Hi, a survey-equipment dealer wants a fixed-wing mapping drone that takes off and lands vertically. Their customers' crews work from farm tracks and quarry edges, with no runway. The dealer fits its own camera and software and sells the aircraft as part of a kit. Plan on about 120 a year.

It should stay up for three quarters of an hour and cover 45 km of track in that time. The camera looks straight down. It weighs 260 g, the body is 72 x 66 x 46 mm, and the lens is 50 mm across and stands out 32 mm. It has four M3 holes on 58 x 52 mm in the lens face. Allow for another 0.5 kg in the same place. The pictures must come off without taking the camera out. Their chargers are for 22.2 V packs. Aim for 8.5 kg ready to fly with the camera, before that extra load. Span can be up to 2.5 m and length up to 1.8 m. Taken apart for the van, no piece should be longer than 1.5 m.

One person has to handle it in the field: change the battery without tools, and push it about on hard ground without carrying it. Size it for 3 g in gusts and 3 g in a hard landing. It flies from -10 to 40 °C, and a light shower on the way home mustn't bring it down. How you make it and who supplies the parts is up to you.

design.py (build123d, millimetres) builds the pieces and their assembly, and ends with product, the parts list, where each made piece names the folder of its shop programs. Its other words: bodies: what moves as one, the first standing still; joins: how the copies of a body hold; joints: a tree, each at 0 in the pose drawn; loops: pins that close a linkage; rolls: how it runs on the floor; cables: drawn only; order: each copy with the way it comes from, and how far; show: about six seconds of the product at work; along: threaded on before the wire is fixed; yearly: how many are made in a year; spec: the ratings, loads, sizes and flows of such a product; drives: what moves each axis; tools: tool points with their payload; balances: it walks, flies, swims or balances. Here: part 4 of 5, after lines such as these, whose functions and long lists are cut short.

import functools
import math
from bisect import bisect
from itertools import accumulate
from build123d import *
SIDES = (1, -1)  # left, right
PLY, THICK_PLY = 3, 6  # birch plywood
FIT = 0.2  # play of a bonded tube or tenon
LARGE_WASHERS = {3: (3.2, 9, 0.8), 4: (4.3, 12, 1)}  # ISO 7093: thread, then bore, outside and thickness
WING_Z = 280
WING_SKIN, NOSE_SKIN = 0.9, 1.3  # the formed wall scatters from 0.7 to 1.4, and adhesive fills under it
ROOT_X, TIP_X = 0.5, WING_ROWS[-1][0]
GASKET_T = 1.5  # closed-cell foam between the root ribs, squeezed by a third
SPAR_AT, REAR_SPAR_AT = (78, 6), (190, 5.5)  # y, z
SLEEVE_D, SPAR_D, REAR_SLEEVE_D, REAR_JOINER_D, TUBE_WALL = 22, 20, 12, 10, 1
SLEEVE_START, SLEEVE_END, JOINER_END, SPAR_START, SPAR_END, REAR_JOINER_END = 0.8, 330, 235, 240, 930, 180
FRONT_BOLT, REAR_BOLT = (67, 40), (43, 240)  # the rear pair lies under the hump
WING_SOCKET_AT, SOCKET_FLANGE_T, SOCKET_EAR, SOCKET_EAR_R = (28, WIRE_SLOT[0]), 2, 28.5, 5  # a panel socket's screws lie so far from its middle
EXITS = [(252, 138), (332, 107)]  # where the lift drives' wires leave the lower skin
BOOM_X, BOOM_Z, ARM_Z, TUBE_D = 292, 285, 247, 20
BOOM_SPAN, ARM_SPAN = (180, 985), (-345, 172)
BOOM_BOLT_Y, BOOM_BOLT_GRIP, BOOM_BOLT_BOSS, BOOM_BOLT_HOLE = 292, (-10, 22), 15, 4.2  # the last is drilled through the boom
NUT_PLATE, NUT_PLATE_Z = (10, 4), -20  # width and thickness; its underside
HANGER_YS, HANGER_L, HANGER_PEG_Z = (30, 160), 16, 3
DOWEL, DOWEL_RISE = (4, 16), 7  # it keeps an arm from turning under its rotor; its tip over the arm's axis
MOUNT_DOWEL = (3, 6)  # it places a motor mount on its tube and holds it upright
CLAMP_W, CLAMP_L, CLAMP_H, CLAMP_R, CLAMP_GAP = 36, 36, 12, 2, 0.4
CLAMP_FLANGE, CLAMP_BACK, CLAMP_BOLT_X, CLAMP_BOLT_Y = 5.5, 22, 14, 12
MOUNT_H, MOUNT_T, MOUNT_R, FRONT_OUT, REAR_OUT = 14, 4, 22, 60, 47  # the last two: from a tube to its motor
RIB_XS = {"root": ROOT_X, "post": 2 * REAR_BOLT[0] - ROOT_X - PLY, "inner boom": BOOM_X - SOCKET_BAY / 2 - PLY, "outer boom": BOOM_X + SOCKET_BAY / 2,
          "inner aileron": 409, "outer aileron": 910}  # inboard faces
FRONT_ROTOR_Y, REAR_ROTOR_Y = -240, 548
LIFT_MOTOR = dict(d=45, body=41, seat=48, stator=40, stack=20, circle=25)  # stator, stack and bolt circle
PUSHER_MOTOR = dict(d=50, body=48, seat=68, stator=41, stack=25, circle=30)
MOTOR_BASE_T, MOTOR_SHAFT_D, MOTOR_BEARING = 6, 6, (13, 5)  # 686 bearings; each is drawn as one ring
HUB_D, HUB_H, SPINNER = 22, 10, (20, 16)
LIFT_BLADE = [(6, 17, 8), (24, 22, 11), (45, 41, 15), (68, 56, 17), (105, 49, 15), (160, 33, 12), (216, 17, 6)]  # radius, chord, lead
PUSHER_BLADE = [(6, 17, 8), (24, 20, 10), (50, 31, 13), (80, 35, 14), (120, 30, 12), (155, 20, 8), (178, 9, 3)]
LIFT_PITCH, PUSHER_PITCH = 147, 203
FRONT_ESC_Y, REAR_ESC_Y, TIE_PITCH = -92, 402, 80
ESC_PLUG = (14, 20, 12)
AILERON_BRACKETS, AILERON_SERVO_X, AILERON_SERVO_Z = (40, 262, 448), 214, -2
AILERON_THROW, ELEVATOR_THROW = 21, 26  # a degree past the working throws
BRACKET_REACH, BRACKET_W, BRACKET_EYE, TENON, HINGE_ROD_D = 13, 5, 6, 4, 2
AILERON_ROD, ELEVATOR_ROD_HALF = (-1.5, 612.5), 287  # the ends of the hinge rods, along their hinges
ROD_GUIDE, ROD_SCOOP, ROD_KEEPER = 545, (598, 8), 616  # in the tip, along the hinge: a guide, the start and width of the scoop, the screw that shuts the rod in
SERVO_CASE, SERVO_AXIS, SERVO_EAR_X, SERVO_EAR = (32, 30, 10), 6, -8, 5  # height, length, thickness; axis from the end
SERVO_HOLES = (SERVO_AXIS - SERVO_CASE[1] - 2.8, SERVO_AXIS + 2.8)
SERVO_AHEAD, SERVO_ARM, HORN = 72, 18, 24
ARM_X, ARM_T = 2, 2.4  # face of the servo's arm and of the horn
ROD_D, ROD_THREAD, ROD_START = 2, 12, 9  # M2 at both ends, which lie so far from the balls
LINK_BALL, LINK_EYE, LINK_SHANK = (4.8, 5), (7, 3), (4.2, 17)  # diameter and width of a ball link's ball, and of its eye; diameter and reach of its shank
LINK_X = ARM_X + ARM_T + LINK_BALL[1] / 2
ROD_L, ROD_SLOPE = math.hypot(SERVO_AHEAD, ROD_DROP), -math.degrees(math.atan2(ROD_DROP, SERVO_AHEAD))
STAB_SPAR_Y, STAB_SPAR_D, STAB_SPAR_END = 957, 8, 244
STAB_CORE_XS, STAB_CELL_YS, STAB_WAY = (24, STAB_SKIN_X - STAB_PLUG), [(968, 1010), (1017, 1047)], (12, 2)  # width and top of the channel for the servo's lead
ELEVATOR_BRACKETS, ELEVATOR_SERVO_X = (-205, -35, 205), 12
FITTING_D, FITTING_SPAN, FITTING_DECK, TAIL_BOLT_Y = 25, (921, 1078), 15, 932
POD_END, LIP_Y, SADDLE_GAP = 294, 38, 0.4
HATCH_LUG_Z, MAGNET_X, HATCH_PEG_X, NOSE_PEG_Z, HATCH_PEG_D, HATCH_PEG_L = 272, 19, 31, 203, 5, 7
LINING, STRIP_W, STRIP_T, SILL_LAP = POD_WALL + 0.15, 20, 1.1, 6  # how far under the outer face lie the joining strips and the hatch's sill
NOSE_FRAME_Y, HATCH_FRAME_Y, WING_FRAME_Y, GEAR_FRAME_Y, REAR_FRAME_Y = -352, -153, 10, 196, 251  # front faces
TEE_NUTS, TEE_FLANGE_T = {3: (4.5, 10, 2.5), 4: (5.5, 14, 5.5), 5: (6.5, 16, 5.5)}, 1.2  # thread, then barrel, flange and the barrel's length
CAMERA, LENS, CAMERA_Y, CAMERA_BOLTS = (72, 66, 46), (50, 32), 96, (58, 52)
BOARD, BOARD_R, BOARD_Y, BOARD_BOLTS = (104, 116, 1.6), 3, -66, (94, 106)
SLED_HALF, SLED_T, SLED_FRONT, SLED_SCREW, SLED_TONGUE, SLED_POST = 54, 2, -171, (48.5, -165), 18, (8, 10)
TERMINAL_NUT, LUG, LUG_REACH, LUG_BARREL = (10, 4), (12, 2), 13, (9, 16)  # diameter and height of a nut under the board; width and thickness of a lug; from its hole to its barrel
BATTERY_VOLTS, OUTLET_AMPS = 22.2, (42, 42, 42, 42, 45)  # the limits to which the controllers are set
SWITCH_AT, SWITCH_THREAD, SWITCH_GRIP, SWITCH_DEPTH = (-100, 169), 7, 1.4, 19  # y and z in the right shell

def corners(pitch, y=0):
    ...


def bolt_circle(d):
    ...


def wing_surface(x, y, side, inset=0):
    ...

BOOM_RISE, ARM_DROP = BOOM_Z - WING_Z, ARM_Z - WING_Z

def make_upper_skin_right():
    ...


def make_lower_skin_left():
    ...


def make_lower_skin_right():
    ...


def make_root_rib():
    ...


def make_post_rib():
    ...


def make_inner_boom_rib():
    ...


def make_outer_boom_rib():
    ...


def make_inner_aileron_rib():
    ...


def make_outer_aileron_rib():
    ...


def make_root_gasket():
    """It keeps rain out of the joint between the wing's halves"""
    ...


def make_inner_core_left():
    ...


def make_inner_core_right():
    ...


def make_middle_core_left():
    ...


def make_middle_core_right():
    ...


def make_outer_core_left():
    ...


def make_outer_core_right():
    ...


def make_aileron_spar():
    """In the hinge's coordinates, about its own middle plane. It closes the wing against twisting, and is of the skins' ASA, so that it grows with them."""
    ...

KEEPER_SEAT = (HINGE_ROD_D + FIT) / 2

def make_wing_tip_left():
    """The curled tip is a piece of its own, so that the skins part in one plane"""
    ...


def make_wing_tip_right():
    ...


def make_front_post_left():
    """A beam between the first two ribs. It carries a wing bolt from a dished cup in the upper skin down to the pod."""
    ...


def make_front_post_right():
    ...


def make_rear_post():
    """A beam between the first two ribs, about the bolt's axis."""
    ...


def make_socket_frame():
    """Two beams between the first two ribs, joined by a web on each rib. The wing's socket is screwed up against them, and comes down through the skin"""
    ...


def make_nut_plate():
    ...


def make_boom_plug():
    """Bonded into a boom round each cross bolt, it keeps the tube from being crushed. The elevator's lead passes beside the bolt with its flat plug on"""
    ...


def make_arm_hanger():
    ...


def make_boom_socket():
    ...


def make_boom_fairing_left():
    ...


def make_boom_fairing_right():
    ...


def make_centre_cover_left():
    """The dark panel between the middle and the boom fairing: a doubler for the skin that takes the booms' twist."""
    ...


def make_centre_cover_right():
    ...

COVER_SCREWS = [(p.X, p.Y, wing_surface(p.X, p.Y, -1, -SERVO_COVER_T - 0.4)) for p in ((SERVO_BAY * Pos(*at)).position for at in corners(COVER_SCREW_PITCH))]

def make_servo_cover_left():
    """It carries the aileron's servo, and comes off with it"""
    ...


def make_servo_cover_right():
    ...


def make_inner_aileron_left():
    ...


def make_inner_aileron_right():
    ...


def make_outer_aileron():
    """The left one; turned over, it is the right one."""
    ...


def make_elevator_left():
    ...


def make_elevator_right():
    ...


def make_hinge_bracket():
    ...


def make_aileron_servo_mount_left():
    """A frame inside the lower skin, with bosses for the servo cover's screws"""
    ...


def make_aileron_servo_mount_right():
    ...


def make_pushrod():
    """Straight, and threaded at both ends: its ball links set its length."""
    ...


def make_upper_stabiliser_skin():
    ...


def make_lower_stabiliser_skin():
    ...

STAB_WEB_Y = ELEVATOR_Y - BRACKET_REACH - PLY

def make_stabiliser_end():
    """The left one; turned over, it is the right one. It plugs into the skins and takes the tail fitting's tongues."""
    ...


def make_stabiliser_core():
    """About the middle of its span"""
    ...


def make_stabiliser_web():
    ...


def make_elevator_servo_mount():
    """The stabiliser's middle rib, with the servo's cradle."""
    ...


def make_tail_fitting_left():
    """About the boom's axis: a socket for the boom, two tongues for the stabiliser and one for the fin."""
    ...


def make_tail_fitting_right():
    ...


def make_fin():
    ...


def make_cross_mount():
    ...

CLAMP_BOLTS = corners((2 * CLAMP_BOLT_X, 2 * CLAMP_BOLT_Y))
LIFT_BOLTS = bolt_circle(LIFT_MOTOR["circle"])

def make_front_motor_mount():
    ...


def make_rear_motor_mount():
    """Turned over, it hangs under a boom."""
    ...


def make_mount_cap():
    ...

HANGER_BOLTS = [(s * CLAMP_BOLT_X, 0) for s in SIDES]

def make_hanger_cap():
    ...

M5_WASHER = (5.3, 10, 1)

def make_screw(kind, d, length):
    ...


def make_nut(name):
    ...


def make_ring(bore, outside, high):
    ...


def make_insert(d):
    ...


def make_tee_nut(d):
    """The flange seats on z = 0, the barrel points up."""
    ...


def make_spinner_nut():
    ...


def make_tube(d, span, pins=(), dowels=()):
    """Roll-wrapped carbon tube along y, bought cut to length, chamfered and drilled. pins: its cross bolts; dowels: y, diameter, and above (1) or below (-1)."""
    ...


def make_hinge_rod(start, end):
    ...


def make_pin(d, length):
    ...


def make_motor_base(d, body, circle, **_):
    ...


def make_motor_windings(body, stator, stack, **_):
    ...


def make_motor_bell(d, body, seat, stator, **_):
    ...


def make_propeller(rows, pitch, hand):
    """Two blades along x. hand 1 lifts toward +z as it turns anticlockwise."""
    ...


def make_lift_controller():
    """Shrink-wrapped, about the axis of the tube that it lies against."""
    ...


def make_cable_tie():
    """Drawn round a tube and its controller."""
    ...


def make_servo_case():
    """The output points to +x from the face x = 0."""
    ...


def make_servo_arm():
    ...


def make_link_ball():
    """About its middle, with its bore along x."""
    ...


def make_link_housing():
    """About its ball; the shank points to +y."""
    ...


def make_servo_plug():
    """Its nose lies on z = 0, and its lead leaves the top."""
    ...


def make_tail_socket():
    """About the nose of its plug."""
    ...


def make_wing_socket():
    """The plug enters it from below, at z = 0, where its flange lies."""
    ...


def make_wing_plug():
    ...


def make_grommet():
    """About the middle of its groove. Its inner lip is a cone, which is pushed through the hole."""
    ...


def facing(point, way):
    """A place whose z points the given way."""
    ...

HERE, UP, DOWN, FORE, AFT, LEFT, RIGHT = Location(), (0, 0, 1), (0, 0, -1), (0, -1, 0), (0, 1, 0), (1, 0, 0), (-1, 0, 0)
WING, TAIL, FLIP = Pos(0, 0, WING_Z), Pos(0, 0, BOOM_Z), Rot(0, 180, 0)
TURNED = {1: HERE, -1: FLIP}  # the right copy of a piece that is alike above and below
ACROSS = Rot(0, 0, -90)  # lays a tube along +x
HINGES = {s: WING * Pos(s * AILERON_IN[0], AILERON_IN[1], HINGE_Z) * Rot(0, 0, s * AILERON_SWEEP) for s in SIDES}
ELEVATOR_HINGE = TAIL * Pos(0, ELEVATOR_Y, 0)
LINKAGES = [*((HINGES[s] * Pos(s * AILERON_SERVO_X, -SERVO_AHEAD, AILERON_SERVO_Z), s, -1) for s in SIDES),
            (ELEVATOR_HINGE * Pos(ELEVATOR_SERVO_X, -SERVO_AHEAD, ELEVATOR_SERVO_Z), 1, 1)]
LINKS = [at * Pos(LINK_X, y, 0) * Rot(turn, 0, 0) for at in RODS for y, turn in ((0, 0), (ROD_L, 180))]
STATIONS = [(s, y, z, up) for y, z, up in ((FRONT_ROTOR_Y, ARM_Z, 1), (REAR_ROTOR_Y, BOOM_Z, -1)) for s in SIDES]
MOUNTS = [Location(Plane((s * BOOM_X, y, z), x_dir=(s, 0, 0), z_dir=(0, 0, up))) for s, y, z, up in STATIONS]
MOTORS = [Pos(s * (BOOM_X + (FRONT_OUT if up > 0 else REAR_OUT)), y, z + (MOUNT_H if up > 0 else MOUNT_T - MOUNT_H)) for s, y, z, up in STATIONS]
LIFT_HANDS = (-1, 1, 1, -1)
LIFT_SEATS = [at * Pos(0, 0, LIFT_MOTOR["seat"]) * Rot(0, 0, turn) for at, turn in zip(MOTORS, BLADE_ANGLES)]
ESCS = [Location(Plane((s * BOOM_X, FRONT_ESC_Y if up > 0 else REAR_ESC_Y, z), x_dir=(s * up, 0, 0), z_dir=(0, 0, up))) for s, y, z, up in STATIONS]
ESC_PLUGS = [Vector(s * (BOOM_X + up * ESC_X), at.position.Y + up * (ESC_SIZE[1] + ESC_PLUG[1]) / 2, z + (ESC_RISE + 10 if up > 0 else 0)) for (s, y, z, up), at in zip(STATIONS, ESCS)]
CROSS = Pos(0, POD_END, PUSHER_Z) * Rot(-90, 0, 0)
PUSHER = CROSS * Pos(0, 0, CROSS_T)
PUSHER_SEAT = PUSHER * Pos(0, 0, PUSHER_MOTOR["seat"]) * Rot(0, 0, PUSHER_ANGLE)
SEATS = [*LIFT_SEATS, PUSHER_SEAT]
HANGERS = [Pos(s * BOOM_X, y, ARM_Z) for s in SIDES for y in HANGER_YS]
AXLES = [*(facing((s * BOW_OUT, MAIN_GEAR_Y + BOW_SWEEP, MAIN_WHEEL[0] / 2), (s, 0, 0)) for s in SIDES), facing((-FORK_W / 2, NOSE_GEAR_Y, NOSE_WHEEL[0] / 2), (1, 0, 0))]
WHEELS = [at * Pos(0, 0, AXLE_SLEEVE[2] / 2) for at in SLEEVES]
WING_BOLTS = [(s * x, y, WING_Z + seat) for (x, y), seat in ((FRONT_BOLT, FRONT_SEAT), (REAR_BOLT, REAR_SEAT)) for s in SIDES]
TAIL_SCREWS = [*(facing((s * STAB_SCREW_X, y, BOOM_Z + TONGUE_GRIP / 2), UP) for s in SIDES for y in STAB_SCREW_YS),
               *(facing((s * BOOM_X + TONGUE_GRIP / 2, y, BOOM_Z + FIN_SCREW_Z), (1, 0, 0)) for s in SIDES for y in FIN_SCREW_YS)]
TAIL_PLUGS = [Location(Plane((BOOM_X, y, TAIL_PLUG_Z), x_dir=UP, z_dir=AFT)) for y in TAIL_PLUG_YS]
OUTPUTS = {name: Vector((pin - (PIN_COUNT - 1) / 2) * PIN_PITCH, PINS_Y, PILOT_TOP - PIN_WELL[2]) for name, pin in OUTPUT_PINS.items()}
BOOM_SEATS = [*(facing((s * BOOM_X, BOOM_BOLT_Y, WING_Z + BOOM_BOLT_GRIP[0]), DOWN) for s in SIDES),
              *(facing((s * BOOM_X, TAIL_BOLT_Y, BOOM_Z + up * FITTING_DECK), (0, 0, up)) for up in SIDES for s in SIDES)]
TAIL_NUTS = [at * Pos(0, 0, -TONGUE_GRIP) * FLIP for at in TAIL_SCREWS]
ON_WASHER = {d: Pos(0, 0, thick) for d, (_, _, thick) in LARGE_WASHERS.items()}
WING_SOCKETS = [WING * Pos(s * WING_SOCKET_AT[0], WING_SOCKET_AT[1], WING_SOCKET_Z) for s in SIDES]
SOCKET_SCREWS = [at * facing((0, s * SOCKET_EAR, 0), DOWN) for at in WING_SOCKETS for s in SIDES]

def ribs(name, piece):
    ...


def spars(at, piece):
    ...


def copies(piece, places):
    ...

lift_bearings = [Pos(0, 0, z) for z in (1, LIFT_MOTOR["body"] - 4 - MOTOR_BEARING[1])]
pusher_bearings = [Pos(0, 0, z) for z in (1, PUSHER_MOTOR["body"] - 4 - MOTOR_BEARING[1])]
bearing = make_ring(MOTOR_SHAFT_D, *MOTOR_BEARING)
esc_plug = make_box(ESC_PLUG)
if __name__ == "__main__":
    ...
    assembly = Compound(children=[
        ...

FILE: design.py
        WING * make_upper_skin_right(),  # Upper wing skin right-1
        WING * make_lower_skin_left(),  # Lower wing skin left-1
        WING * make_lower_skin_right(),  # Lower wing skin right-1
        WING * make_wing_tip_left(),  # Wing tip left-1
        WING * make_wing_tip_right(),  # Wing tip right-1
        *ribs("root", make_root_rib()),  # Root rib
        *ribs("post", make_post_rib()),  # Post rib
        *ribs("inner boom", make_inner_boom_rib()),  # Inner boom rib
        *ribs("outer boom", make_outer_boom_rib()),  # Outer boom rib
        *ribs("inner aileron", make_inner_aileron_rib()),  # Inner aileron rib
        *ribs("outer aileron", make_outer_aileron_rib()),  # Outer aileron rib
        WING * Pos(ROOT_X - GASKET_T / 2, 0, 0) * make_root_gasket(),  # Root gasket-1
        WING * make_inner_core_left(),  # Inner core left-1
        WING * make_inner_core_right(),  # Inner core right-1
        WING * make_middle_core_left(),  # Middle core left-1
        WING * make_middle_core_right(),  # Middle core right-1
        WING * make_outer_core_left(),  # Outer core left-1
        WING * make_outer_core_right(),  # Outer core right-1
        *spars(SPAR_AT, make_tube(SLEEVE_D, (SLEEVE_START, SLEEVE_END))),  # Spar sleeve
        *spars(SPAR_AT, make_tube(SPAR_D - FIT, (SPAR_START, SPAR_END))),  # Spar tube
        *spars(REAR_SPAR_AT, make_tube(REAR_SLEEVE_D, (SLEEVE_START, RIB_XS["inner boom"] + PLY))),  # Rear sleeve
        WING * Pos(0, *SPAR_AT) * ACROSS * make_tube(SPAR_D - 0.1, (-JOINER_END, JOINER_END)),  # Main joiner-1
        WING * Pos(0, *REAR_SPAR_AT) * ACROSS * make_tube(REAR_JOINER_D - 0.1, (-REAR_JOINER_END, REAR_JOINER_END)),  # Rear joiner-1
        *copies(make_aileron_spar(), [HINGES[s] * Pos(0, -BRACKET_REACH - PLY / 2, 0) * Rot(0, 0, 90 - 90 * s) for s in SIDES]),  # Aileron spar
        WING * make_front_post_left(),  # Front post left-1
        WING * make_front_post_right(),  # Front post right-1
        *copies(make_rear_post(), [WING * Pos(s * REAR_BOLT[0], REAR_BOLT[1], 0) for s in SIDES]),  # Rear post
        *copies(make_ring(*M5_WASHER), [Pos(*at) for at in WING_BOLTS]),  # Wing washer
        *copies(make_screw("ISO4762", 5, 35), [Pos(x, y, z + M5_WASHER[2]) for x, y, z in WING_BOLTS[:2]]),  # Front wing bolt, thread lock
        *copies(make_screw("ISO4762", 5, 25), [Pos(x, y, z + M5_WASHER[2]) for x, y, z in WING_BOLTS[2:]]),  # Rear wing bolt, thread lock
        *copies(make_socket_frame(), [WING * Pos(0, WING_SOCKET_AT[1], 0) * Rot(0, 0, 90 - 90 * s) for s in SIDES]),  # Socket frame
        *copies(make_insert(3), [at * Pos(0, 0, -SOCKET_FLANGE_T) for at in SOCKET_SCREWS]),  # Frame insert
        *copies(make_wing_socket(), WING_SOCKETS),  # Wing socket
        *copies(make_screw("ISO7380", 3, 8), SOCKET_SCREWS),  # Wing socket screw, thread lock
        *copies(make_wing_plug(), WING_SOCKETS),  # Wing plug
        *copies(make_grommet(), [WING * Pos(s * x, y, wing_surface(x, y, -1, WING_SKIN / 2)) for s in SIDES for x, y in EXITS]),  # Grommet
        *copies(make_arm_hanger(), [WING * Pos(s * BOOM_X, 0, 0) for s in SIDES]),  # Arm hanger
        *copies(make_boom_socket(), [WING * Pos(s * BOOM_X, 0, 0) for s in SIDES]),  # Boom socket
        *copies(make_nut_plate(), [at * Pos(0, 0, NUT_PLATE_Z - ARM_DROP) for at in HANGERS]),  # Nut plate
        *copies(make_tee_nut(4), [facing((s * BOOM_X, BOOM_BOLT_Y, WING_Z + BOOM_BOLT_GRIP[1]), DOWN) for s in SIDES]),  # Socket tee nut
        *copies(make_pin(*DOWEL), [Pos(s * BOOM_X, HANGER_YS[1], ARM_Z + DOWEL_RISE) for s in SIDES]),  # Arm dowel
        WING * Pos(BOOM_X, 0, 0) * make_boom_fairing_left(),  # Boom fairing left-1
        WING * Pos(-BOOM_X, 0, 0) * make_boom_fairing_right(),  # Boom fairing right-1
        WING * make_centre_cover_left(),  # Centre cover left-1
        WING * make_centre_cover_right(),  # Centre cover right-1
        WING * make_servo_cover_left(),  # Servo cover left-1
        WING * make_servo_cover_right(),  # Servo cover right-1
        *copies(make_screw("TAPPING", 2.2, 6.5), [WING * facing((s * x, y, seat), DOWN) for s in SIDES for x, y, seat in COVER_SCREWS]),  # Cover screw

        HINGES[1] * make_inner_aileron_left(),  # Inner aileron left-1
        HINGES[-1] * make_inner_aileron_right(),  # Inner aileron right-1
        *copies(make_outer_aileron(), [HINGES[s] * TURNED[s] for s in SIDES]),  # Outer aileron
        ELEVATOR_HINGE * make_elevator_left(),  # Elevator left-1
        ELEVATOR_HINGE * make_elevator_right(),  # Elevator right-1
        *copies(make_hinge_bracket(), [*(HINGES[s] * Pos(s * x, 0, 0) for s in SIDES for x in AILERON_BRACKETS), *(ELEVATOR_HINGE * Pos(x, 0, 0) for x in ELEVATOR_BRACKETS)]),  # Hinge bracket
        *copies(make_hinge_rod(*AILERON_ROD), [HINGES[s] * TURNED[s] for s in SIDES]),  # Aileron hinge rod
        *copies(make_screw("TAPPING", 2.2, 6.5), [HINGES[s] * facing((s * ROD_KEEPER, 0, KEEPER_SEAT), DOWN) for s in SIDES]),  # Keeper screw
        ELEVATOR_HINGE * make_hinge_rod(-ELEVATOR_ROD_HALF, ELEVATOR_ROD_HALF),  # Elevator hinge rod-1
        WING * make_aileron_servo_mount_left(),  # Aileron servo mount left-1
        WING * make_aileron_servo_mount_right(),  # Aileron servo mount right-1
        TAIL * make_elevator_servo_mount(),  # Elevator servo mount-1
        *copies(make_servo_case(), [at * TURNED[s] for at, s, up in LINKAGES]),  # Servo case
        *copies(make_servo_arm(), [at * Location(Plane((0, 0, 0), x_dir=(s, 0, 0), z_dir=(0, 0, up))) for at, s, up in LINKAGES]),  # Servo arm
        *copies(make_screw("TAPPING", 2.2, 6.5), [at * facing((s * (SERVO_EAR_X + 1.6), y, 0), (s, 0, 0)) for at, s, up in LINKAGES for y in SERVO_HOLES]),  # Servo screw
        *copies(make_pushrod(), LINKS[::2]),  # Pushrod
        *copies(make_link_housing(), LINKS),  # Link housing
        *copies(make_link_ball(), LINKS),  # Link ball
        *copies(make_screw("ISO4762", 2, 12), [at * facing((LINK_BALL[1] / 2, 0, 0), LEFT) for at in LINKS]),  # Link screw
        *copies(make_nut("ISO10511 M2"), [at * facing((ARM_X - LINK_X, 0, 0), RIGHT) for at in LINKS]),  # Link nut

        *copies(make_tube(TUBE_D, ARM_SPAN, dowels=[(HANGER_YS[1], DOWEL[0], 1), (FRONT_ROTOR_Y, MOUNT_DOWEL[0], 1)]), [Pos(s * BOOM_X, 0, ARM_Z) for s in SIDES]),  # Rotor arm
        *copies(make_tube(TUBE_D, BOOM_SPAN, (BOOM_BOLT_Y, TAIL_BOLT_Y), [(REAR_ROTOR_Y, MOUNT_DOWEL[0], -1)]), [Pos(s * BOOM_X, 0, BOOM_Z) for s in SIDES]),  # Tail boom
        *copies(make_boom_plug(), [Pos(s * BOOM_X, y, BOOM_Z) for s in SIDES for y in (BOOM_BOLT_Y, TAIL_BOLT_Y)]),  # Boom plug
        *copies(make_tail_socket(), TAIL_PLUGS),  # Tail socket
        *copies(make_servo_plug(), TAIL_PLUGS),  # Tail plug
        *copies(make_ring(*LARGE_WASHERS[4]), BOOM_SEATS),  # Boom washer
        *copies(make_screw("ISO4762", 4, 35), [at * ON_WASHER[4] for at in BOOM_SEATS[:2]]),  # Socket bolt, thread lock
        *copies(make_screw("ISO4762", 4, 40), [at * ON_WASHER[4] for at in BOOM_SEATS[2:4]]),  # Boom bolt
        *copies(make_nut("ISO10511 M4"), [at * ON_WASHER[4] for at in BOOM_SEATS[4:]]),  # Boom nut
        *copies(make_hanger_cap(), HANGERS),  # Hanger cap
        *copies(make_screw("ISO4762", 3, 25), [at * facing((x, y, -CLAMP_FLANGE), DOWN) for at in HANGERS for x, y in HANGER_BOLTS]),  # Hanger screw, thread lock
        *copies(make_front_motor_mount(), MOUNTS[:2]),  # Front motor mount
        *copies(make_rear_motor_mount(), MOUNTS[2:]),  # Rear motor mount
        *copies(make_mount_cap(), MOUNTS),  # Mount cap
        *copies(make_pin(*MOUNT_DOWEL), [at * Pos(0, 0, MOUNT_H - MOUNT_DOWEL[1]) for at in MOUNTS]),  # Mount dowel
        *copies(make_screw("ISO4762", 3, 12), [at * facing((x, y, -CLAMP_FLANGE), DOWN) for at in MOUNTS for x, y in CLAMP_BOLTS]),  # Clamp screw, thread lock
        *copies(make_motor_base(**LIFT_MOTOR), MOTORS),  # Lift motor base
        *copies(make_motor_windings(**LIFT_MOTOR), MOTORS),  # Lift motor stator
        *copies(bearing, [at * inside for at in MOTORS for inside in lift_bearings]),  # Lift motor bearing
        *copies(make_motor_bell(**LIFT_MOTOR), MOTORS),  # Lift motor bell
        *copies(make_screw("ISO7380", 3, 8), [*(at * facing((x, y, -MOUNT_T), DOWN) for at in MOTORS for x, y in LIFT_BOLTS), *(CROSS * facing((x, y, 0), DOWN) for x, y in bolt_circle(PUSHER_MOTOR["circle"]))]),  # Motor screw, thread lock
        *copies(make_propeller(LIFT_BLADE, LIFT_PITCH, -1), [at for at, hand in zip(LIFT_SEATS, LIFT_HANDS) if hand < 0]),  # Lift propeller CW
        *copies(make_propeller(LIFT_BLADE, LIFT_PITCH, 1), [at for at, hand in zip(LIFT_SEATS, LIFT_HANDS) if hand > 0]),  # Lift propeller CCW
        *copies(make_lift_controller(), ESCS),  # Lift controller
        *copies(esc_plug, [Pos(at) * Pos(0, 0, -ESC_PLUG[2] / 2) for at in ESC_PLUGS[:2]]),  # Front controller plug
        *copies(esc_plug, [Pos(at) * Pos(0, 0, -ESC_PLUG[2] / 2) for at in ESC_PLUGS[2:]]),  # Rear controller plug
        *copies(make_cable_tie(), [at * Pos(0, s * TIE_PITCH / 2, 0) for at in ESCS for s in SIDES]),  # Cable tie
        CROSS * make_cross_mount(),  # Cross mount-1
        PUSHER * make_motor_base(**PUSHER_MOTOR),  # Pusher motor base-1
        PUSHER * make_motor_windings(**PUSHER_MOTOR),  # Pusher motor stator-1
        *copies(bearing, [PUSHER * inside for inside in pusher_bearings]),  # Pusher motor bearing
        PUSHER * make_motor_bell(**PUSHER_MOTOR),  # Pusher motor bell-1
        PUSHER_SEAT * Pos(0, 0, HUB_H) * FLIP * make_propeller(PUSHER_BLADE, PUSHER_PITCH, -1),  # Pusher propeller-1
        *copies(make_spinner_nut(), [at * Pos(0, 0, HUB_H) for at in SEATS]),  # Spinner nut

        TAIL * make_upper_stabiliser_skin(),  # Upper stabiliser skin-1
        TAIL * make_lower_stabiliser_skin(),  # Lower stabiliser skin-1
        TAIL * Pos(0, STAB_SPAR_Y, 0) * ACROSS * make_tube(STAB_SPAR_D, (-STAB_SPAR_END, STAB_SPAR_END)),  # Stabiliser spar-1
        TAIL * Pos(0, STAB_WEB_Y + PLY / 2, 0) * make_stabiliser_web(),  # Stabiliser web-1
        *copies(make_stabiliser_core(), [TAIL * Pos(s * sum(STAB_CORE_XS) / 2, 0, 0) for s in SIDES]),  # Stabiliser core
        *copies(make_stabiliser_end(), [TAIL * TURNED[s] for s in SIDES]),  # Stabiliser end
        TAIL * Pos(BOOM_X, 0, 0) * make_tail_fitting_left(),  # Tail fitting left-1
        TAIL * Pos(-BOOM_X, 0, 0) * make_tail_fitting_right(),  # Tail fitting right-1
        *copies(make_fin(), [TAIL * Pos(s * BOOM_X, 0, 0) for s in SIDES]),  # Fin
        *copies(make_ring(*LARGE_WASHERS[3]), [*TAIL_SCREWS, *TAIL_NUTS]),  # Tail washer
        *copies(make_screw("ISO7380", 3, 16), [at * ON_WASHER[3] for at in TAIL_SCREWS]),  # Tail screw, thread lock
        *copies(make_nut("ISO4032 M3"), [at * ON_WASHER[3] for at in TAIL_NUTS]),  # Tail nut
    ])


# ---------------------------------------------------------------- Product

def made(material, finish, *names):
    return {name: {"folder": name.lower().replace(" ", "_"), "material": material, "finish": finish} for name in names}


def bought(name, material, finish, grams, **more):
    return {"bought": name, "material": material, "finish": finish, "grams": grams, **more}


def both(*names):
    return [f"{name} {side}" for name in names for side in ("left", "right")]


def numbered(name, *numbers):
    return [f"{name}-{k}" for k in numbers]


def tapped(d, pitch, spots, low, high):
    return [{"male": False, "d": d, "pitch": pitch, "from": [x, y, low], "to": [x, y, high]} for x, y in spots]


def tee_nut(d, pitch, grams):
    length = TEE_NUTS[d][2]
    return bought(f"bond-in tee nut M{d} x {length}", "mild steel", "zinc steel", grams, threads=tapped(d, pitch, [(0, 0)], -TEE_FLANGE_T, length))


def large_washer(d, grams):
    return bought(f"large or penny washer ISO7093 M{d}, {LARGE_WASHERS[d][1]} x {LARGE_WASHERS[d][2]}, zinc steel", "mild steel", "zinc steel", grams)


def carbon(d, length, more=""):
    """Roll-wrapped tube, at 1.55 g/cm3."""
    return bought(f"carbon fibre tube {d} x {d - 2 * TUBE_WALL}, cut to {length:.0f}{more}", "carbon fibre", "#17181a plastic", round(1.55e-3 * math.pi * (d - TUBE_WALL) * TUBE_WALL * length))


def motor(name, label, sizes, grams):
    thread = [{"male": True, "d": 6, "pitch": 1, "from": [0, 0, sizes["seat"] + HUB_H - 2], "to": [0, 0, sizes["seat"] + HUB_H + 7.5]}]
    return {f"{name} base": bought(label, "aluminium 7075", "black anodised", grams[0], threads=tapped(3, 0.5, bolt_circle(sizes["circle"]), 0, MOTOR_BASE_T)),
            f"{name} stator": bought(label, "copper on silicon steel", "copper", grams[1]),
            f"{name} bearing": bought(label, "bearing steel", "steel", 3),
            f"{name} bell": bought(label, "aluminium and steel", "black anodised", grams[2], threads=thread)}


WHITE, BLACK = "#f2f3f5 plastic", "black plastic"
SERVO = "digital wing servo 30 x 10 x 32, metal gears 300:1, ball bearings, potentiometer, 6 V, 0.6 N m"
GROUND = " and ground to slide in its sleeve"
LIFT_ESC = f"brushless speed controller 6S 50 A with brake, keyed plug and current limit, set to {OUTLET_AMPS[0]} A"
BALL_LINK = "ball link for model aircraft, 4.8 ball with 2 bore, thread 2"
TAIL_CONNECTOR = "keyed flat inline servo connector pair with latch, 2.54 pitch, 3 poles of 3 A"
MAIN_CONNECTOR = "QS10-S anti-spark connector pair, panel mount with screw flange, 180 A lasting, 300 A for a minute"
WING_CONNECTOR = "keyed wing connector pair with latch, panel mount with screw flange, 4 poles of 45 A and 10 signal pins"
RIBS = ["Root rib", "Post rib", "Inner boom rib", "Outer boom rib", "Inner aileron rib", "Outer aileron rib"]
FRAMES = ["Nose frame", "Hatch frame", "Wing frame", "Gear frame", "Rear frame", "Firewall"]
pieces = {
    **made("ASA", WHITE, *both("Pod shell", "Upper wing skin", "Lower wing skin"), "Upper stabiliser skin", "Lower stabiliser skin", "Aileron spar", "Stabiliser web"),
    **made("foam", "#d9d2b4 plastic", *both("Inner core", "Middle core", "Outer core"), "Stabiliser core"),
    **made("foam", WHITE, "Root gasket"),
    **made("PA12", WHITE, "Hatch", "Camera hatch", "Tail cowl", "Power sled", "Pitot holder", "Gear block", "Nose gear block", "Rear post", "Arm hanger", "Boom socket", "Outer aileron", "Hinge bracket",
           "Hump", "Hatch sill", "Nose strip", "Keel strip", "Belly strip", "Crown strip", "Loom tray", "Boom plug", "Socket frame",
           "Elevator servo mount", "Stabiliser end", "Fin", *both("Wing tip", "Front post", "Boom fairing", "Servo cover", "Inner aileron", "Elevator", "Aileron servo mount", "Tail fitting")),

    **made("PA12", "#3c414d paint", *both("Centre cover")),
    **made("PA12", "black paint", "Air inlet"),
    **made("plywood", "plywood", *RIBS, *FRAMES, "Floor", "Nose deck", "Camera tray", "Avionics deck", "Wing plate", "Socket doubler"),
    **made("acrylic", "clear", "Camera window"),
    **made("aluminium 6061-T6", "black anodised", "Front motor mount", "Rear motor mount", "Mount cap", "Hanger cap", "Cross mount"),
    **made("aluminium 7075-T6", "anodised aluminium", "Gear bow", "Nut plate"),
    **made("aluminium 5052-H32", "anodised aluminium", "Nose fork"),
    **made("stainless steel 304", "stainless steel", "Pushrod"),
    **made("FR4", "green", "Power board"),
    **motor("Lift motor", "brushless outrunner motor 4020, 400 KV, 22.2 V 930 W, sensorless", LIFT_MOTOR, (23, 104, 74)),
    **motor("Pusher motor", "brushless outrunner motor 4125, 500 KV, 22.2 V 1000 W, sensorless", PUSHER_MOTOR, (30, 125, 95)),
    "Lift propeller CW": bought("carbon propeller 17 x 5.8, clockwise", "carbon fibre", "#2c2f35 plastic", 28),
    "Lift propeller CCW": bought("carbon propeller 17 x 5.8, anticlockwise", "carbon fibre", "#2c2f35 plastic", 28),
    "Pusher propeller": bought("carbon pusher propeller 14 x 8, left-handed", "carbon fibre", "#2c2f35 plastic", 28),
    "Spinner nut": bought("aluminium spinner lock nut with nylon insert, self-locking, thread 6 x 1, 20 across", "aluminium", "aluminium", 9, threads=tapped(6, 1, [(0, 0)], 0, 9.5)),
    "Lift controller": bought(LIFT_ESC, "electronics in shrink sleeve", BLACK, 52),
    "Front controller plug": bought(LIFT_ESC, "PA6", "#5fae7f plastic", 4),
    "Rear controller plug": bought(LIFT_ESC, "PA6", "#b3283a plastic", 4),
    "Cruise controller": bought(f"brushless speed controller 6S 60 A on a finned heat sink, with brake and current limit, set to {OUTLET_AMPS[4]} A", "aluminium", "anodised aluminium", 105),
    "Cable tie": bought("cable tie 3.6 x 200, nylon, 180 N", "pa66", "natural white nylon", 1, flexible=True),
    "Servo case": bought(SERVO, "aluminium", "#33261f plastic", 22),
    "Servo arm": bought(SERVO, "pa6, glass-filled", WHITE, 2),
    "Link housing": bought(BALL_LINK, "PA6", BLACK, 0.3, threads=[{"male": False, "d": ROD_D, "pitch": 0.4, "from": [0, LINK_SHANK[1] - ROD_THREAD, 0], "to": [0, LINK_SHANK[1], 0]}]),
    "Link ball": bought(BALL_LINK, "brass", "nickel", 0.4),
    "Battery": bought("lithium polymer battery 6S 22.2 V 16 Ah 15C, with protection board and thermistor", "lithium polymer cells", "#2b4f8f plastic", 1930),
    "Battery strap": bought("hook and loop battery strap 20 x 350", "webbing", "black fabric", 6, flexible=True),
    "Main socket": bought(MAIN_CONNECTOR, "PA6", BLACK, 30),
    "Battery plug": bought(MAIN_CONNECTOR, "PA6", BLACK, 27),
    "Cable lug": bought("right-angle crimp lug for 6 AWG, 5.3 hole", "copper", "tin", 8),
    "Terminal nut": bought("solder-in nut M5 for circuit boards", "brass", "tin", 2, threads=tapped(5, 0.8, [(0, 0)], -TERMINAL_NUT[1], BOARD[2] - FIT)),
    **{name: bought("USB-C panel socket with extension lead", "PA6", BLACK, 5) for name in ("Service socket", "Camera socket")},
    "Tail socket": bought(TAIL_CONNECTOR, "PA6", BLACK, 0.8), "Tail plug": bought(TAIL_CONNECTOR, "PA6", BLACK, 0.4),
    "Output plug": bought("keyed servo plug, 2.54 pitch, 3 poles of 3 A", "PA6", BLACK, 0.4),
    "Loom tie": bought("cable tie 2.5 x 100, nylon, 80 N", "pa66", "natural white nylon", 0.3, flexible=True),
    "Wing socket": bought(WING_CONNECTOR, "PA6", BLACK, 12),
    "Wing plug": bought(WING_CONNECTOR, "PA6", BLACK, 9),
    "Grommet": bought("push-in rubber grommet for a 20 mm hole, 20 x 15, 1.5 mm panel", "rubber", "black rubber", 1.9, flexible=True),
    "Arming switch": bought("panel push button 7 mm, arming and motor stop switch, 5 V", "brass", "red plastic", 3,
                            threads=[{"male": True, "d": SWITCH_THREAD, "pitch": 0.75, "from": [0, 0, -SWITCH_GRIP], "to": [0, 0, 3.5]}]),
    "Switch nut": bought("panel nut, thread 7 x 0.75", "brass", "nickel", 0.6, threads=tapped(SWITCH_THREAD, 0.75, [(0, 0)], 0, 2)),
    "Autopilot": bought("autopilot flight controller with IMU and barometer, 14 outputs, 5 V 2.5 W", "ABS", "#d9741c plastic", 60),
    "Gel pad": bought("self-adhesive gel damper pad 14 x 14 x 5", "silicone", "#5b8fc7 rubber", 1),
    "Telemetry radio": bought("telemetry radio 915 MHz with aerial, 5 V 1 W", "ABS", BLACK, 22),
    "Control receiver": bought("radio control receiver 2.4 GHz, 5 V 0.3 W", "ABS", BLACK, 9),
    "Satellite receiver": bought("GNSS receiver with compass, 5 V 0.5 W", "ABS", BLACK, 26),
    "Airspeed sensor": bought("differential pressure airspeed sensor with two 2.4 hose barbs, 5 V 0.05 W", "ABS", BLACK, 5),
    "Pitot tube": bought("pitot tube 4 x 65 with 2.4 hose barb", "aluminium", "aluminium", 2),
    "Static port": bought("flush static port with hose barb", "aluminium", "white paint", 0.3),
    "Hose tee": bought("barbed hose tee 2.4", "PA6", WHITE, 0.2),
    "Camera": bought("mapping camera 24 MP with 25 mm lens and USB-C data port, 5 V 4 W", "aluminium", "black anodised", 260, threads=tapped(3, 0.5, corners(CAMERA_BOLTS), 0, 7)),
    "Spar sleeve": carbon(SLEEVE_D, SLEEVE_END), "Spar tube": carbon(SPAR_D, SPAR_END - SPAR_START, " and ground for a bond line"), "Rear sleeve": carbon(REAR_SLEEVE_D, RIB_XS["inner boom"] + PLY),
    "Main joiner": carbon(SPAR_D, 2 * JOINER_END, GROUND), "Rear joiner": carbon(REAR_JOINER_D, 2 * REAR_JOINER_END, GROUND), "Stabiliser spar": carbon(STAB_SPAR_D, 2 * STAB_SPAR_END),
    "Rotor arm": carbon(TUBE_D, ARM_SPAN[1] - ARM_SPAN[0], " and drilled"), "Tail boom": carbon(TUBE_D, BOOM_SPAN[1] - BOOM_SPAN[0], " and drilled"),
    "Aileron hinge rod": bought(f"carbon fibre rod 2, cut to {AILERON_ROD[1] - AILERON_ROD[0]:.0f}", "carbon fibre", BLACK, 3),
    "Elevator hinge rod": bought(f"carbon fibre rod 2, cut to {2 * ELEVATOR_ROD_HALF}", "carbon fibre", BLACK, 2.8),
    "Main wheel hub": bought("model aircraft wheel 76 x 24, bore 8", "PA6", BLACK, 9), "Main tyre": bought("model aircraft wheel 76 x 24, bore 8", "rubber", "black rubber", 19),
    "Nose wheel hub": bought("model aircraft wheel 50 x 24, bore 8", "PA6", BLACK, 4), "Nose tyre": bought("model aircraft wheel 50 x 24, bore 8", "rubber", "black rubber", 8),
    "Axle sleeve": bought("steel spacer sleeve 8 x 5.3 x 25", "stainless steel 303", "stainless steel", 5.5),
    "Wing tee nut": tee_nut(5, 0.8, 2.2), **{f"{name} tee nut": tee_nut(4, 0.7, 1.7) for name in ("Firewall", "Socket")}, **{f"{name} tee nut": tee_nut(3, 0.5, 0.9) for name in ("Tray", "Doubler")},
    "Boom washer": large_washer(4, 0.8), "Tail washer": large_washer(3, 0.35),
    **{name: {"bought": standard} for name, standard in {
        "Hatch magnet": "MAGNET 6x3", "Gear insert": "INSERT M4x8", "Hump insert": "INSERT M3x6", "Keel insert": "INSERT M3x6", "Frame insert": "INSERT M3x6", "Sled insert": "INSERT M3x6",
        "Axle": "ISO4762 M5x40", "Axle washer": "ISO7089 M5", "Link screw": "ISO4762 M2x12", "Link nut": "ISO10511 M2", "Mount dowel": "ISO2338 3x6", "Keeper screw": "TAPPING 2.2x6.5",
        "Axle nut": "ISO7040 M5", "Boom nut": "ISO10511 M4", "Tail nut": "ISO4032 M3", "Wing washer": "ISO7089 M5", "Arm dowel": "ISO2338 4x16",
        "Boom bolt": "ISO4762 M4x40", "Servo screw": "TAPPING 2.2x6.5", "Cover screw": "TAPPING 2.2x6.5"}.items()},
    # On the wing and socket bolts and on the screws of tail, connectors, hump, sled and terminals, the thread lock is a nylon patch, which needs no curing and bears repeated use
    **{f"{name}, thread lock": {"bought": standard} for name, standard in {
        "Front wing bolt": "ISO4762 M5x35", "Rear wing bolt": "ISO4762 M5x25", "Socket bolt": "ISO4762 M4x35", "Hanger screw": "ISO4762 M3x25", "Clamp screw": "ISO4762 M3x12",
        "Firewall screw": "ISO7380 M4x12", "Gear screw": "ISO7380 M4x12", "Tail screw": "ISO7380 M3x16", "Motor screw": "ISO7380 M3x8", "Board screw": "ISO7380 M3x8",
        "Sled screw": "ISO7380 M3x8", "Camera screw": "ISO7380 M3x8", "Hump screw": "ISO7380 M3x8", "Tray screw": "ISO7380 M3x8", "Controller screw": "ISO7380 M3x8",
        "Terminal screw": "ISO4762 M5x8", "Main socket screw": "ISO7380 M3x16", "Wing socket screw": "ISO7380 M3x8"}.items()},
}
for name in ("Front motor mount", "Rear motor mount"):
    pieces[name]["threads"] = tapped(3, 0.5, CLAMP_BOLTS, CLAMP_GAP, MOUNT_H)
pieces["Nut plate"]["threads"] = tapped(3, 0.5, HANGER_BOLTS, 0, NUT_PLATE[1])
pieces["Pushrod"]["threads"] = [{"male": True, "d": ROD_D, "pitch": 0.4, "from": [0, y, 0], "to": [0, y + ROD_THREAD, 0]} for y in (ROD_START, ROD_L - ROD_START - ROD_THREAD)]

STATION_NAMES = ["front left rotor", "front right rotor", "rear left rotor", "rear right rotor"]
LIFT_PROPELLERS = ["Lift propeller CW-1", "Lift propeller CCW-1", "Lift propeller CCW-2", "Lift propeller CW-2"]
LIFT_TUBES = ["Rotor arm-1", "Rotor arm-2", "Tail boom-1", "Tail boom-2"]
LIFT_MOUNTS = ["Front motor mount-1", "Front motor mount-2", "Rear motor mount-1", "Rear motor mount-2"]
LIFT_PLUGS = ["Front controller plug-1", "Front controller plug-2", "Rear controller plug-1", "Rear controller plug-2"]
SURFACES = {"left aileron": ["Inner aileron left-1", "Outer aileron-1"], "right aileron": ["Inner aileron right-1", "Outer aileron-2"], "elevator": ["Elevator left-1", "Elevator right-1"]}
SURFACE_HINGES = [HINGES[1], HINGES[-1], ELEVATOR_HINGE]
SURFACE_THROWS = [AILERON_THROW, AILERON_THROW, ELEVATOR_THROW]
WHEEL_COPIES = {"left wheel": ["Main wheel hub-1", "Main tyre-1"], "right wheel": ["Main wheel hub-2", "Main tyre-2"], "nose wheel": ["Nose wheel hub-1", "Nose tyre-1"]}
HANDS = {1: ("left", 1), -1: ("right", 2)}  # each side's word and copy number


def xyz(point):
    return [round(v, 4) for v in point]


def series(name, k, each):
    """The copies that belong to the k-th station, where each station has so many."""
    return numbered(name, *range((k - 1) * each + 1, k * each + 1))


def locked(name, k, each):
    return series(f"{name}, thread lock", k, each)


def servo_throw(throw):
    return math.floor(math.degrees(math.asin(HORN / SERVO_ARM * math.sin(math.radians(throw)))))


def hinge(name, at, axis, on="airframe", throw=None, **more):
    return {"name": name, "type": "hinge", "on": on, "moves": name, "at": xyz(at.position), "axis": xyz(axis), **({"range": [-throw, throw]} if throw else {}), **more}


bodies = {"airframe": [], "pusher": ["Pusher motor bell-1", "Pusher propeller-1", "Spinner nut-5"], **WHEEL_COPIES}
joints = [hinge("pusher", PUSHER, AFT), *(hinge(name, at, (1, 0, 0)) for name, at in zip(WHEEL_COPIES, WHEELS))]
drives = [{"joint": "pusher", "by": ["Pusher motor stator-1", "Pusher motor bell-1"], "rated": 0.6, "peak": 0.9, "speed": 9500 * 6}]
loops = []
for k, (name, at, propeller) in enumerate(zip(STATION_NAMES, MOTORS, LIFT_PROPELLERS), 1):
    bodies[name] = [f"Lift motor bell-{k}", propeller, f"Spinner nut-{k}"]
    joints.append(hinge(name, at, UP))
    drives.append({"joint": name, "by": [f"Lift motor stator-{k}", f"Lift motor bell-{k}"], "rated": 0.65, "peak": 1.0, "speed": 7500 * 6})
for k, ((name, halves), at, throw, (servo, _, _), pushrod) in enumerate(zip(SURFACES.items(), SURFACE_HINGES, SURFACE_THROWS, LINKAGES, LINKS[::2]), 1):
    axis = at.x_axis.direction
    at_arm, at_horn = ([f"Link {part}-{end}" for part in ("ball", "screw", "nut")] for end in (2 * k - 1, 2 * k))
    bodies.update({name: [*halves, *at_horn], f"{name} servo": [f"Servo arm-{k}", *at_arm], f"{name} rod": [f"Pushrod-{k}", *series("Link housing", k, 2)]})
    joints += [hinge(name, at, axis, throw=throw), hinge(f"{name} servo", servo, axis, throw=servo_throw(throw)), hinge(f"{name} rod", pushrod, axis, f"{name} servo")]
    loops.append({"between": [f"{name} rod", name], "at": xyz((pushrod * Pos(0, ROD_L, 0)).position), "axis": xyz(axis)})
    drives.append({"joint": f"{name} servo", "by": [f"Servo case-{k}", f"Servo arm-{k}"], "rated": 0.3, "peak": 0.6, "speed": 400})


def joined(how, copy, *others):
    """Names without a number stand for their first copy."""
    first = lambda name: name if name[-1].isdigit() else f"{name}-1"
    return [[first(copy), first(other), how] for other in others]


def wing_joins(side, k):
    """The skins grow with heat and the carbon doesn't. So the tubes are bonded at the boom's ribs only; in the other ribs and in the cores they are waxed, and slide in their epoxy."""
    ribs_here, skins, cores = [f"{name}-{k}" for name in RIBS], (f"Upper wing skin {side}", f"Lower wing skin {side}"), [f"{name} core {side}" for name in ("Inner", "Middle", "Outer")]
    return [*(join for skin in skins for join in joined("glue", skin, *ribs_here, *cores, f"Aileron spar-{k}", f"Wing tip {side}")),
            *joined("glue", *skins), *joined("glue", skins[0], f"Boom fairing {side}", f"Centre cover {side}"), *joined("glue", skins[1], f"Aileron servo mount {side}"), *joined("snap", skins[1], *series("Grommet", k, 2)),
            *joined("glue", f"Socket frame-{k}", *ribs_here[:2]), *joined("press", f"Socket frame-{k}", *series("Frame insert", k, 2)),
            *(join for core, first in zip(cores, (1, 3, 4)) for join in joined("glue", core, *ribs_here[first:first + 2])),
            *joined("glue", f"Spar sleeve-{k}", *ribs_here[2:4], f"Spar tube-{k}"), *joined("glue", f"Rear sleeve-{k}", ribs_here[2]),
            *joined("glue", f"Front post {side}", *ribs_here[:2]), *joined("glue", f"Rear post-{k}", *ribs_here[:2]),
            *joined("glue", f"Arm hanger-{k}", *ribs_here[2:4]), *joined("glue", f"Boom socket-{k}", *ribs_here[2:4], f"Arm dowel-{k}", f"Socket tee nut-{k}"),
            *joined("glue", f"Aileron spar-{k}", *ribs_here[4:], cores[2], *series("Hinge bracket", k, 3)),
            *joined("glue", f"Tail boom-{k}", *series("Boom plug", k, 2)), *joined("clamp", f"Tail boom-{k}", f"Boom socket-{k}", f"Tail fitting {side}"),
            *joined("clamp", f"Rotor arm-{k}", f"Arm hanger-{k}", f"Boom socket-{k}", *series("Hanger cap", k, 2))]


STAB_SKINS = ("Upper stabiliser skin", "Lower stabiliser skin")
STRIPS = {"Nose strip": "Nose frame", "Keel strip": "Hatch frame", "Crown strip": "Hatch frame", "Hatch sill": "Hatch frame"}  # each with a frame that holds it
DECK_NUTS = numbered("Tray tee nut", 7, 8, 9, 10)
USB_SOCKETS, OUTPUT_PLUGS = ["Service socket", "Camera socket"], series("Output plug", 1, len(OUTPUTS))
joins = [
    *(join for side, k in HANDS.values() for join in joined("glue", f"Pod shell {side}", *FRAMES, *STRIPS, "Belly strip", "Socket doubler", f"Static port-{k}")), *joined("glue", "Pod shell left", "Pod shell right", "Air inlet"),
    *(join for pair in STRIPS.items() for join in joined("glue", *pair)), *joined("press", "Keel strip", *series("Keel insert", 1, 4)), *joined("press", "Hump", *series("Hump insert", 1, 2)),
    *joined("glue", "Floor", "Nose frame", "Hatch frame", "Wing frame", "Nose gear block", *series("Tray tee nut", 3, 2)),
    *joined("press", "Power sled", *series("Sled insert", 1, 4)), *joined("solder", "Power board", *series("Terminal nut", 1, 2)), *joined("glue", "Camera hatch", "Camera window"),
    *joined("glue", "Nose deck", "Nose frame", "Pitot holder", "Satellite receiver", "Airspeed sensor"),
    *joined("glue", "Pitot holder", "Pitot tube"), *joined("glue", "Camera tray", "Wing frame", "Gear frame", *series("Tray tee nut", 1, 4)), *joined("glue", "Gear block", "Gear frame", "Rear frame"),
    *joined("glue", "Avionics deck", "Wing frame", "Gear frame", "Telemetry radio", "Control receiver", *series("Gel pad", 1, 4), *DECK_NUTS),
    *joined("glue", "Autopilot", *series("Gel pad", 1, 4)), *joined("glue", "Wing plate", *FRAMES[2:], *series("Wing tee nut", 1, 4)),
    *joined("glue", "Firewall", *series("Firewall tee nut", 1, 6)), *joined("glue", "Hatch frame", "Socket doubler", *USB_SOCKETS, "Hose tee", *series("Hatch magnet", 1, 2)),
    *joined("glue", "Socket doubler", *USB_SOCKETS, *series("Doubler tee nut", 1, 2)), *joined("press", "Autopilot", *OUTPUT_PLUGS), *joined("tie", "Loom tie", "Loom tray"),
    *joined("glue", "Hatch", *series("Hatch magnet", 2, 2)),
    *joined("magnet", "Hatch magnet-1", "Hatch magnet-3"), *joined("magnet", "Hatch magnet-2", "Hatch magnet-4"),
    *(join for strap in series("Battery strap", 1, 2) for join in joined("tie", strap, "Battery", "Floor")),
    *joined("press", "Gear block", *series("Gear insert", 1, 4)), *joined("press", "Nose gear block", *series("Gear insert", 3, 2)),
    *(join for hand in HANDS.values() for join in wing_joins(*hand)), *joined("glue", "Main joiner", "Spar sleeve-1"), *joined("glue", "Rear joiner", "Rear sleeve-1"),
    *joined("glue", "Root gasket", "Root rib-1"), *([mount, f"Mount dowel-{k}", "press"] for k, mount in enumerate(LIFT_MOUNTS, 1)),
    *(join for k, tube in enumerate(LIFT_TUBES, 1) for join in joined("clamp", tube, LIFT_MOUNTS[k - 1], f"Mount cap-{k}")),
    *(join for k, tube in enumerate(LIFT_TUBES, 1) for tie in series("Cable tie", k, 2) for join in joined("tie", tie, tube, f"Lift controller-{k}")),
    *(join for skin in STAB_SKINS for join in joined("glue", skin, "Stabiliser web", "Elevator servo mount", *series("Stabiliser end", 1, 2), *series("Stabiliser core", 1, 2))), *joined("glue", *STAB_SKINS),
    *joined("glue", "Stabiliser spar", "Elevator servo mount"), *joined("glue", "Stabiliser web", "Elevator servo mount", *series("Stabiliser core", 1, 2), *series("Hinge bracket", 3, 3)),
    *([*halves, "glue"] for halves in SURFACES.values()),
]


# ---------------------------------------------------------------- Order of assembly

# What bears on sintered nylon is tightened with a torque driver, so that the nylon stays under 15 MPa and keeps its preload:
#   socket and boom bolts, M4, 1 N m: 1,250 N, 13 MPa under the washer; each grips its boom with 6 N m, against the rear rotor's 2.3
#   tail screws, M3, 0.4 N m: 670 N, 12 MPa under the washers
#   wing bolts, M5, 0.7 N m: 700 N, 14 MPa under the washer
# So is what squeezes a carbon tube, evenly and crosswise, so that the tube is not crushed:
#   hanger and clamp screws, M3, 0.4 N m

def put(copies, way=None, travel=20, **more):
    copies = [name if name[0] == "@" or name[-1].isdigit() else f"{name}-1" for name in ([copies] if isinstance(copies, str) else copies)]
    return {"put": copies, **({"from": xyz(way), "travel": travel} if way else {}), **more}


def built(name, steps, way=None, travel=20, **more):
    """Built aside, then put in as one."""
    return [{"group": name, "steps": steps}, put(f"@{name}", way, travel, **more)]


def motor_copies(name, k):
    return [f"{name} base-{k}", f"{name} stator-{k}", *series(f"{name} bearing", k, 2), f"{name} bell-{k}"]


def servo_steps(k, cradle, across):
    return [put(cradle), put([f"Servo case-{k}", f"Servo arm-{k}"], UP, 25), put(series("Servo screw", k, 2), across)]


def linkage_steps(k, across):
    ends = [put([f"Link housing-{end}", f"Link ball-{end}"], -LINKS[end - 1].y_axis.direction, ROD_THREAD) for end in (2 * k - 1, 2 * k)]
    return [*built(f"pushrod {k}", [put(f"Pushrod-{k}"), *ends], across, 12), put(series("Link screw", k, 2), across), put(series("Link nut", k, 2), -across, 5)]


def wheel_steps(k, name):
    out, (inner, outer) = AXLES[k - 1].z_axis.direction, series("Axle washer", k, 2)
    wheel = built(name, [put(f"Axle sleeve-{k}"), put(WHEEL_COPIES[name], out, 30)], DOWN, 50)
    bolt = [put(outer, out), put(f"Axle-{k}", out, 45)]
    return [*([*wheel, *bolt, put(inner, -out)] if name == "nose wheel" else [put(inner, out), *wheel, *bolt]), put(f"Axle nut-{k}", -out)]


def lift_steps(k):
    s, _, _, up = STATIONS[k - 1]
    drive = [put(LIFT_MOUNTS[k - 1]), put(f"Mount dowel-{k}", (0, 0, up)), put(motor_copies("Lift motor", k), UP), put(locked("Motor screw", k, 4), DOWN)]
    return [*built(f"lift drive {k}", drive, (0, 0, up), 30 if up > 0 else 100), put(f"Mount cap-{k}", (0, 0, -up)), put(locked("Clamp screw", k, 4), (0, 0, -up)),
            put([f"Lift controller-{k}", LIFT_PLUGS[k - 1]], (s * up, 0, 0), 30), put(series("Cable tie", k, 2), in_place="tied")]


def wing_steps(s):
    """Each half cures in its bonding jig, from the lower skin's step to the upper skin's, with its looms laid in. The left boom gets its own lead, whose flat plug
    goes forward through both boom plugs; this is mated to the wing's lead behind the socket's mouth, and both go in with the boom."""
    (side, k), out, across, aft = HANDS[s], (s, 0, 0), HINGES[s].x_axis.direction * s, HINGES[s].y_axis.direction
    slid = lambda name: put(f"{name}-{k}", out, (SLEEVE_END if RIB_XS[name[:-4].lower()] < SLEEVE_END else SPAR_END) - RIB_XS[name[:-4].lower()] + 10)
    core = lambda name: put(f"{name} core {side}", DOWN, 45)
    spar = [put(f"Aileron spar-{k}"), put(series("Hinge bracket", k, 3), aft)]
    skin = [put(f"Lower wing skin {side}"), put(f"Aileron servo mount {side}", UP), put(series("Grommet", k, 2), DOWN, 10)]
    socket = [put(f"Boom socket-{k}"), put(f"Nut plate-{2 * k}", out, 45), put(f"Arm dowel-{k}", DOWN), put(f"Socket tee nut-{k}", UP)]
    carrier = [put(f"Socket frame-{k}"), put(series("Frame insert", k, 2), DOWN)]
    boom = [put(f"Tail boom-{k}"), put(f"Boom plug-{2 * k - 1}", FORE, 140), put(f"Boom plug-{2 * k}", AFT, 80), *([put(["Tail socket", "Tail plug"], FORE, 90)] if s > 0 else [])]
    return [put(f"Root rib-{k}"), put([f"Spar sleeve-{k}", f"Rear sleeve-{k}"], out), put([f"Front post {side}", f"Rear post-{k}"], out), *built(f"{side} socket frame", carrier, out),
            slid("Post rib"), core("Inner"), slid("Inner boom rib"), put(f"Arm hanger-{k}", out, 80), *built(f"{side} socket", socket, out, 80),
            slid("Outer boom rib"), put(f"Spar tube-{k}", out, 100), core("Middle"), slid("Inner aileron rib"), core("Outer"), *built(f"{side} aileron spar", spar, across, 20), slid("Outer aileron rib"),
            *built(f"{side} lower skin", skin, DOWN, 60), put(f"Upper wing skin {side}", UP, 60), put(f"Wing tip {side}", out),
            put(f"Wing socket-{k}", DOWN, 30), put(locked("Wing socket screw", k, 2), DOWN), put(f"Wing plug-{k}", DOWN),  # the plug is mated with the wing held 120 over the pod
            *built(f"{side} aileron drive", servo_steps(k, f"Servo cover {side}", across), DOWN, 30), put(series("Cover screw", k, 4), DOWN),
            *built(f"{side} aileron", [put(f"Inner aileron {side}"), put(f"Outer aileron-{k}", across)], aft, 80),
            put(f"Aileron hinge rod-{k}", across, 700), put(f"Keeper screw-{k}", DOWN), *linkage_steps(k, across),
            put(f"Boom fairing {side}", UP, 50), put(f"Centre cover {side}", UP, 50), *built(f"{side} boom", boom, AFT, 140), put(f"Boom washer-{k}", DOWN), put(locked("Socket bolt", k, 1), DOWN, 45),
            put(f"Nut plate-{2 * k - 1}", out, 45), put(f"Rotor arm-{k}", DOWN), put(series("Hanger cap", k, 2), DOWN), put(locked("Hanger screw", k, 4), DOWN, 35), *lift_steps(k), *lift_steps(k + 2)]


def tail_screw_steps(k, way):
    """The stabiliser's four (1), or the fins' (2)."""
    return [put(series("Tail washer", k, 4), way), put(locked("Tail screw", k, 4), way), put(series("Tail washer", k + 2, 4), -way), put(series("Tail nut", k, 4), -way)]


# The servo's lead is drawn, plug first, along the stabiliser's channel and out of the left fitting's mouth
tail_steps = [
    put("Stabiliser spar"), *built("elevator drive", servo_steps(3, "Elevator servo mount", LEFT), LEFT, 300),
    *built("stabiliser web", [put("Stabiliser web"), put(series("Hinge bracket", 3, 3), AFT)], AFT),
    put(series("Stabiliser core", 1, 2), DOWN), put("Stabiliser end-1", LEFT, 30), put("Stabiliser end-2", RIGHT, 30), put("Lower stabiliser skin", DOWN), put("Upper stabiliser skin", UP, 45),
    *built("elevator", [put("Elevator left"), put("Elevator right", RIGHT)], AFT), put("Elevator hinge rod", LEFT, 600), *linkage_steps(3, Vector(LEFT)),
    put("Tail fitting left", LEFT, 40), put("Tail fitting right", RIGHT, 40), *tail_screw_steps(1, Vector(UP)), put(series("Fin", 1, 2), UP, 40), *tail_screw_steps(2, Vector(LEFT))]
order = [
    put("Wing frame"), put("Floor", FORE),
    *built("hatch frame", [put("Hatch frame"), put(["Socket doubler", "Hose tee"], AFT), put(series("Doubler tee nut", 1, 2), AFT), put([*series("Hatch magnet", 1, 2), "Main socket", *USB_SOCKETS], FORE),
                           put(locked("Main socket screw", 1, 2), FORE)], FORE, 240), put(series("Tray tee nut", 3, 2), DOWN, 10),
    *built("nose leg", [put("Nose gear block"), put(series("Gear insert", 3, 2), DOWN)], DOWN),
    *built("nose", [put("Nose deck"), put(["Pitot holder", "Airspeed sensor"], DOWN), put("Satellite receiver", UP), put("Pitot tube", FORE), put("Nose frame", AFT)], FORE),
    *built("camera tray", [put("Camera tray"), put(series("Tray tee nut", 1, 4), UP)], AFT), *built("deck", [put("Avionics deck"), put(DECK_NUTS, DOWN)], AFT),
    put("Gear frame", AFT), *built("gear block", [put("Gear block"), put(series("Gear insert", 1, 4), DOWN)], AFT), put("Rear frame", AFT),
    *built("wing plate", [put("Wing plate"), put(series("Wing tee nut", 1, 4), DOWN)], UP),
    *built("firewall", [put("Firewall"), put(series("Firewall tee nut", 1, 6), FORE)], AFT),
    *built("keel", [put("Keel strip"), put(series("Keel insert", 1, 4), DOWN)], DOWN), put("Crown strip", UP), put("Hatch sill", UP, 40), put("Nose strip", FORE, 150),
    *built("right shell", [put("Pod shell right"), put("Belly strip", UP), put("Arming switch", LEFT), put("Switch nut", RIGHT)], RIGHT, 130),
    put("Pod shell left", LEFT, 130), put(["Air inlet", "Static port-1"], LEFT, 40), put("Static port-2", RIGHT), put("Cruise controller", DOWN, 30), put(locked("Controller screw", 1, 4), DOWN),
    put([*series("Gel pad", 1, 4), "Telemetry radio", "Control receiver"], UP, 130), put("Autopilot", UP, 130), put("Loom tray", path=[[0, 0, 35], [0, 8, 0], [0, 0, 95]]), put(locked("Tray screw", 1, 4), UP, 130),
    *(put(plug, UP, 130) for plug in OUTPUT_PLUGS), put("Loom tie", in_place="tied"),
    *built("power", [put("Power sled"), put(series("Sled insert", 1, 4), UP), *built("board", [put("Power board"), put(series("Terminal nut", 1, 2), DOWN)], UP), put(locked("Board screw", 1, 4), UP),
                     put(series("Cable lug", 1, 2), UP), put(locked("Terminal screw", 1, 2), UP)],  # the lugs go on with the sled half way in
           path=[[0, NOSE_FRAME_Y + PLY + 2 - SLED_FRONT, 0], [0, 0, 220]]), put(locked("Sled screw", 1, 2), UP, 200),
    *built("payload", [put("Camera hatch"), put("Camera window", UP), put("Camera", UP, 40), put(locked("Camera screw", 1, 4), DOWN, 60)], DOWN, 110), put(locked("Camera screw", 2, 4), DOWN, 60),
    put(["Gear bow", "Nose fork"], DOWN), put(locked("Gear screw", 1, 6), DOWN),
    *(step for k, name in enumerate(WHEEL_COPIES, 1) for step in wheel_steps(k, name)),
    *built("pusher drive", [put("Cross mount"), put(motor_copies("Pusher motor", 1), AFT), put(locked("Motor screw", 5, 4), FORE)], AFT), put(locked("Firewall screw", 1, 4), AFT, 90),
    put("Tail cowl", AFT, 220), put(locked("Firewall screw", 3, 2), AFT, 80), put("Pusher propeller", AFT), put("Spinner nut-5", AFT),
    *built("wing", [*wing_steps(1), put("Root gasket", RIGHT), put(["Main joiner", "Rear joiner"], RIGHT, 250), *built("right wing", wing_steps(-1), RIGHT, 250)], path=[[0, LIP_Y + 2, 6], [0, 0, 150]]),
    put(series("Wing washer", 1, 4), UP, 30), put([*locked("Front wing bolt", 1, 2), *locked("Rear wing bolt", 1, 2)], UP, 55),
    *built("hump", [put("Hump"), put("Hump insert-1", LEFT), put("Hump insert-2", RIGHT)], UP, 90), put(locked("Hump screw", 1, 1), LEFT), put(locked("Hump screw", 2, 1), RIGHT),
    put(["Tail socket-2", "Tail plug-2"], AFT, 40),  # mated between the boom's end and the tail, which is held just behind it
    *built("tail", tail_steps, AFT, 80), put(series("Boom washer", 2, 2), UP), put(series("Boom bolt", 1, 2), UP, 45), put(series("Boom washer", 3, 2), DOWN), put(series("Boom nut", 1, 2), DOWN),
    put(LIFT_PROPELLERS, UP), put(series("Spinner nut", 1, 4), UP),
    put("Battery", UP, 220), put(series("Battery strap", 1, 2), in_place="threaded"), put("Battery plug", FORE, 15),
    *built("hatch", [put("Hatch"), put(series("Hatch magnet", 2, 2), AFT)], path=[[0, -HATCH_PEG_L - 2 * SILL_LAP, 0], [0, 0, 120]]),
]

# ---------------------------------------------------------------- Wiring

def cable(d, finish, *turns):
    """Straight runs from point to point, with bends of four diameters' radius where there is room."""
    points = [Vector(p) for p in turns]
    ways = [(b - a).normalized() for a, b in zip(points, points[1:])]
    backs = [0, *(4 * d * math.tan(math.radians(a.get_angle(b)) / 2) for a, b in zip(ways, ways[1:])), 0]
    room = [min(0.98 * (b - a).length / max(s + t, FIT), 1) for a, b, s, t in zip(points, points[1:], backs, backs[1:])]
    backs = [back * min(a, b) for back, a, b in zip(backs, [1, *room], [*room, 1])]
    through = [["airframe", xyz(p), xyz(way)] for a, b, way, s, t in zip(points, points[1:], ways, backs, backs[1:]) for p in (a + way * s, b - way * t)]
    return {"d": d, "finish": finish, "through": through}
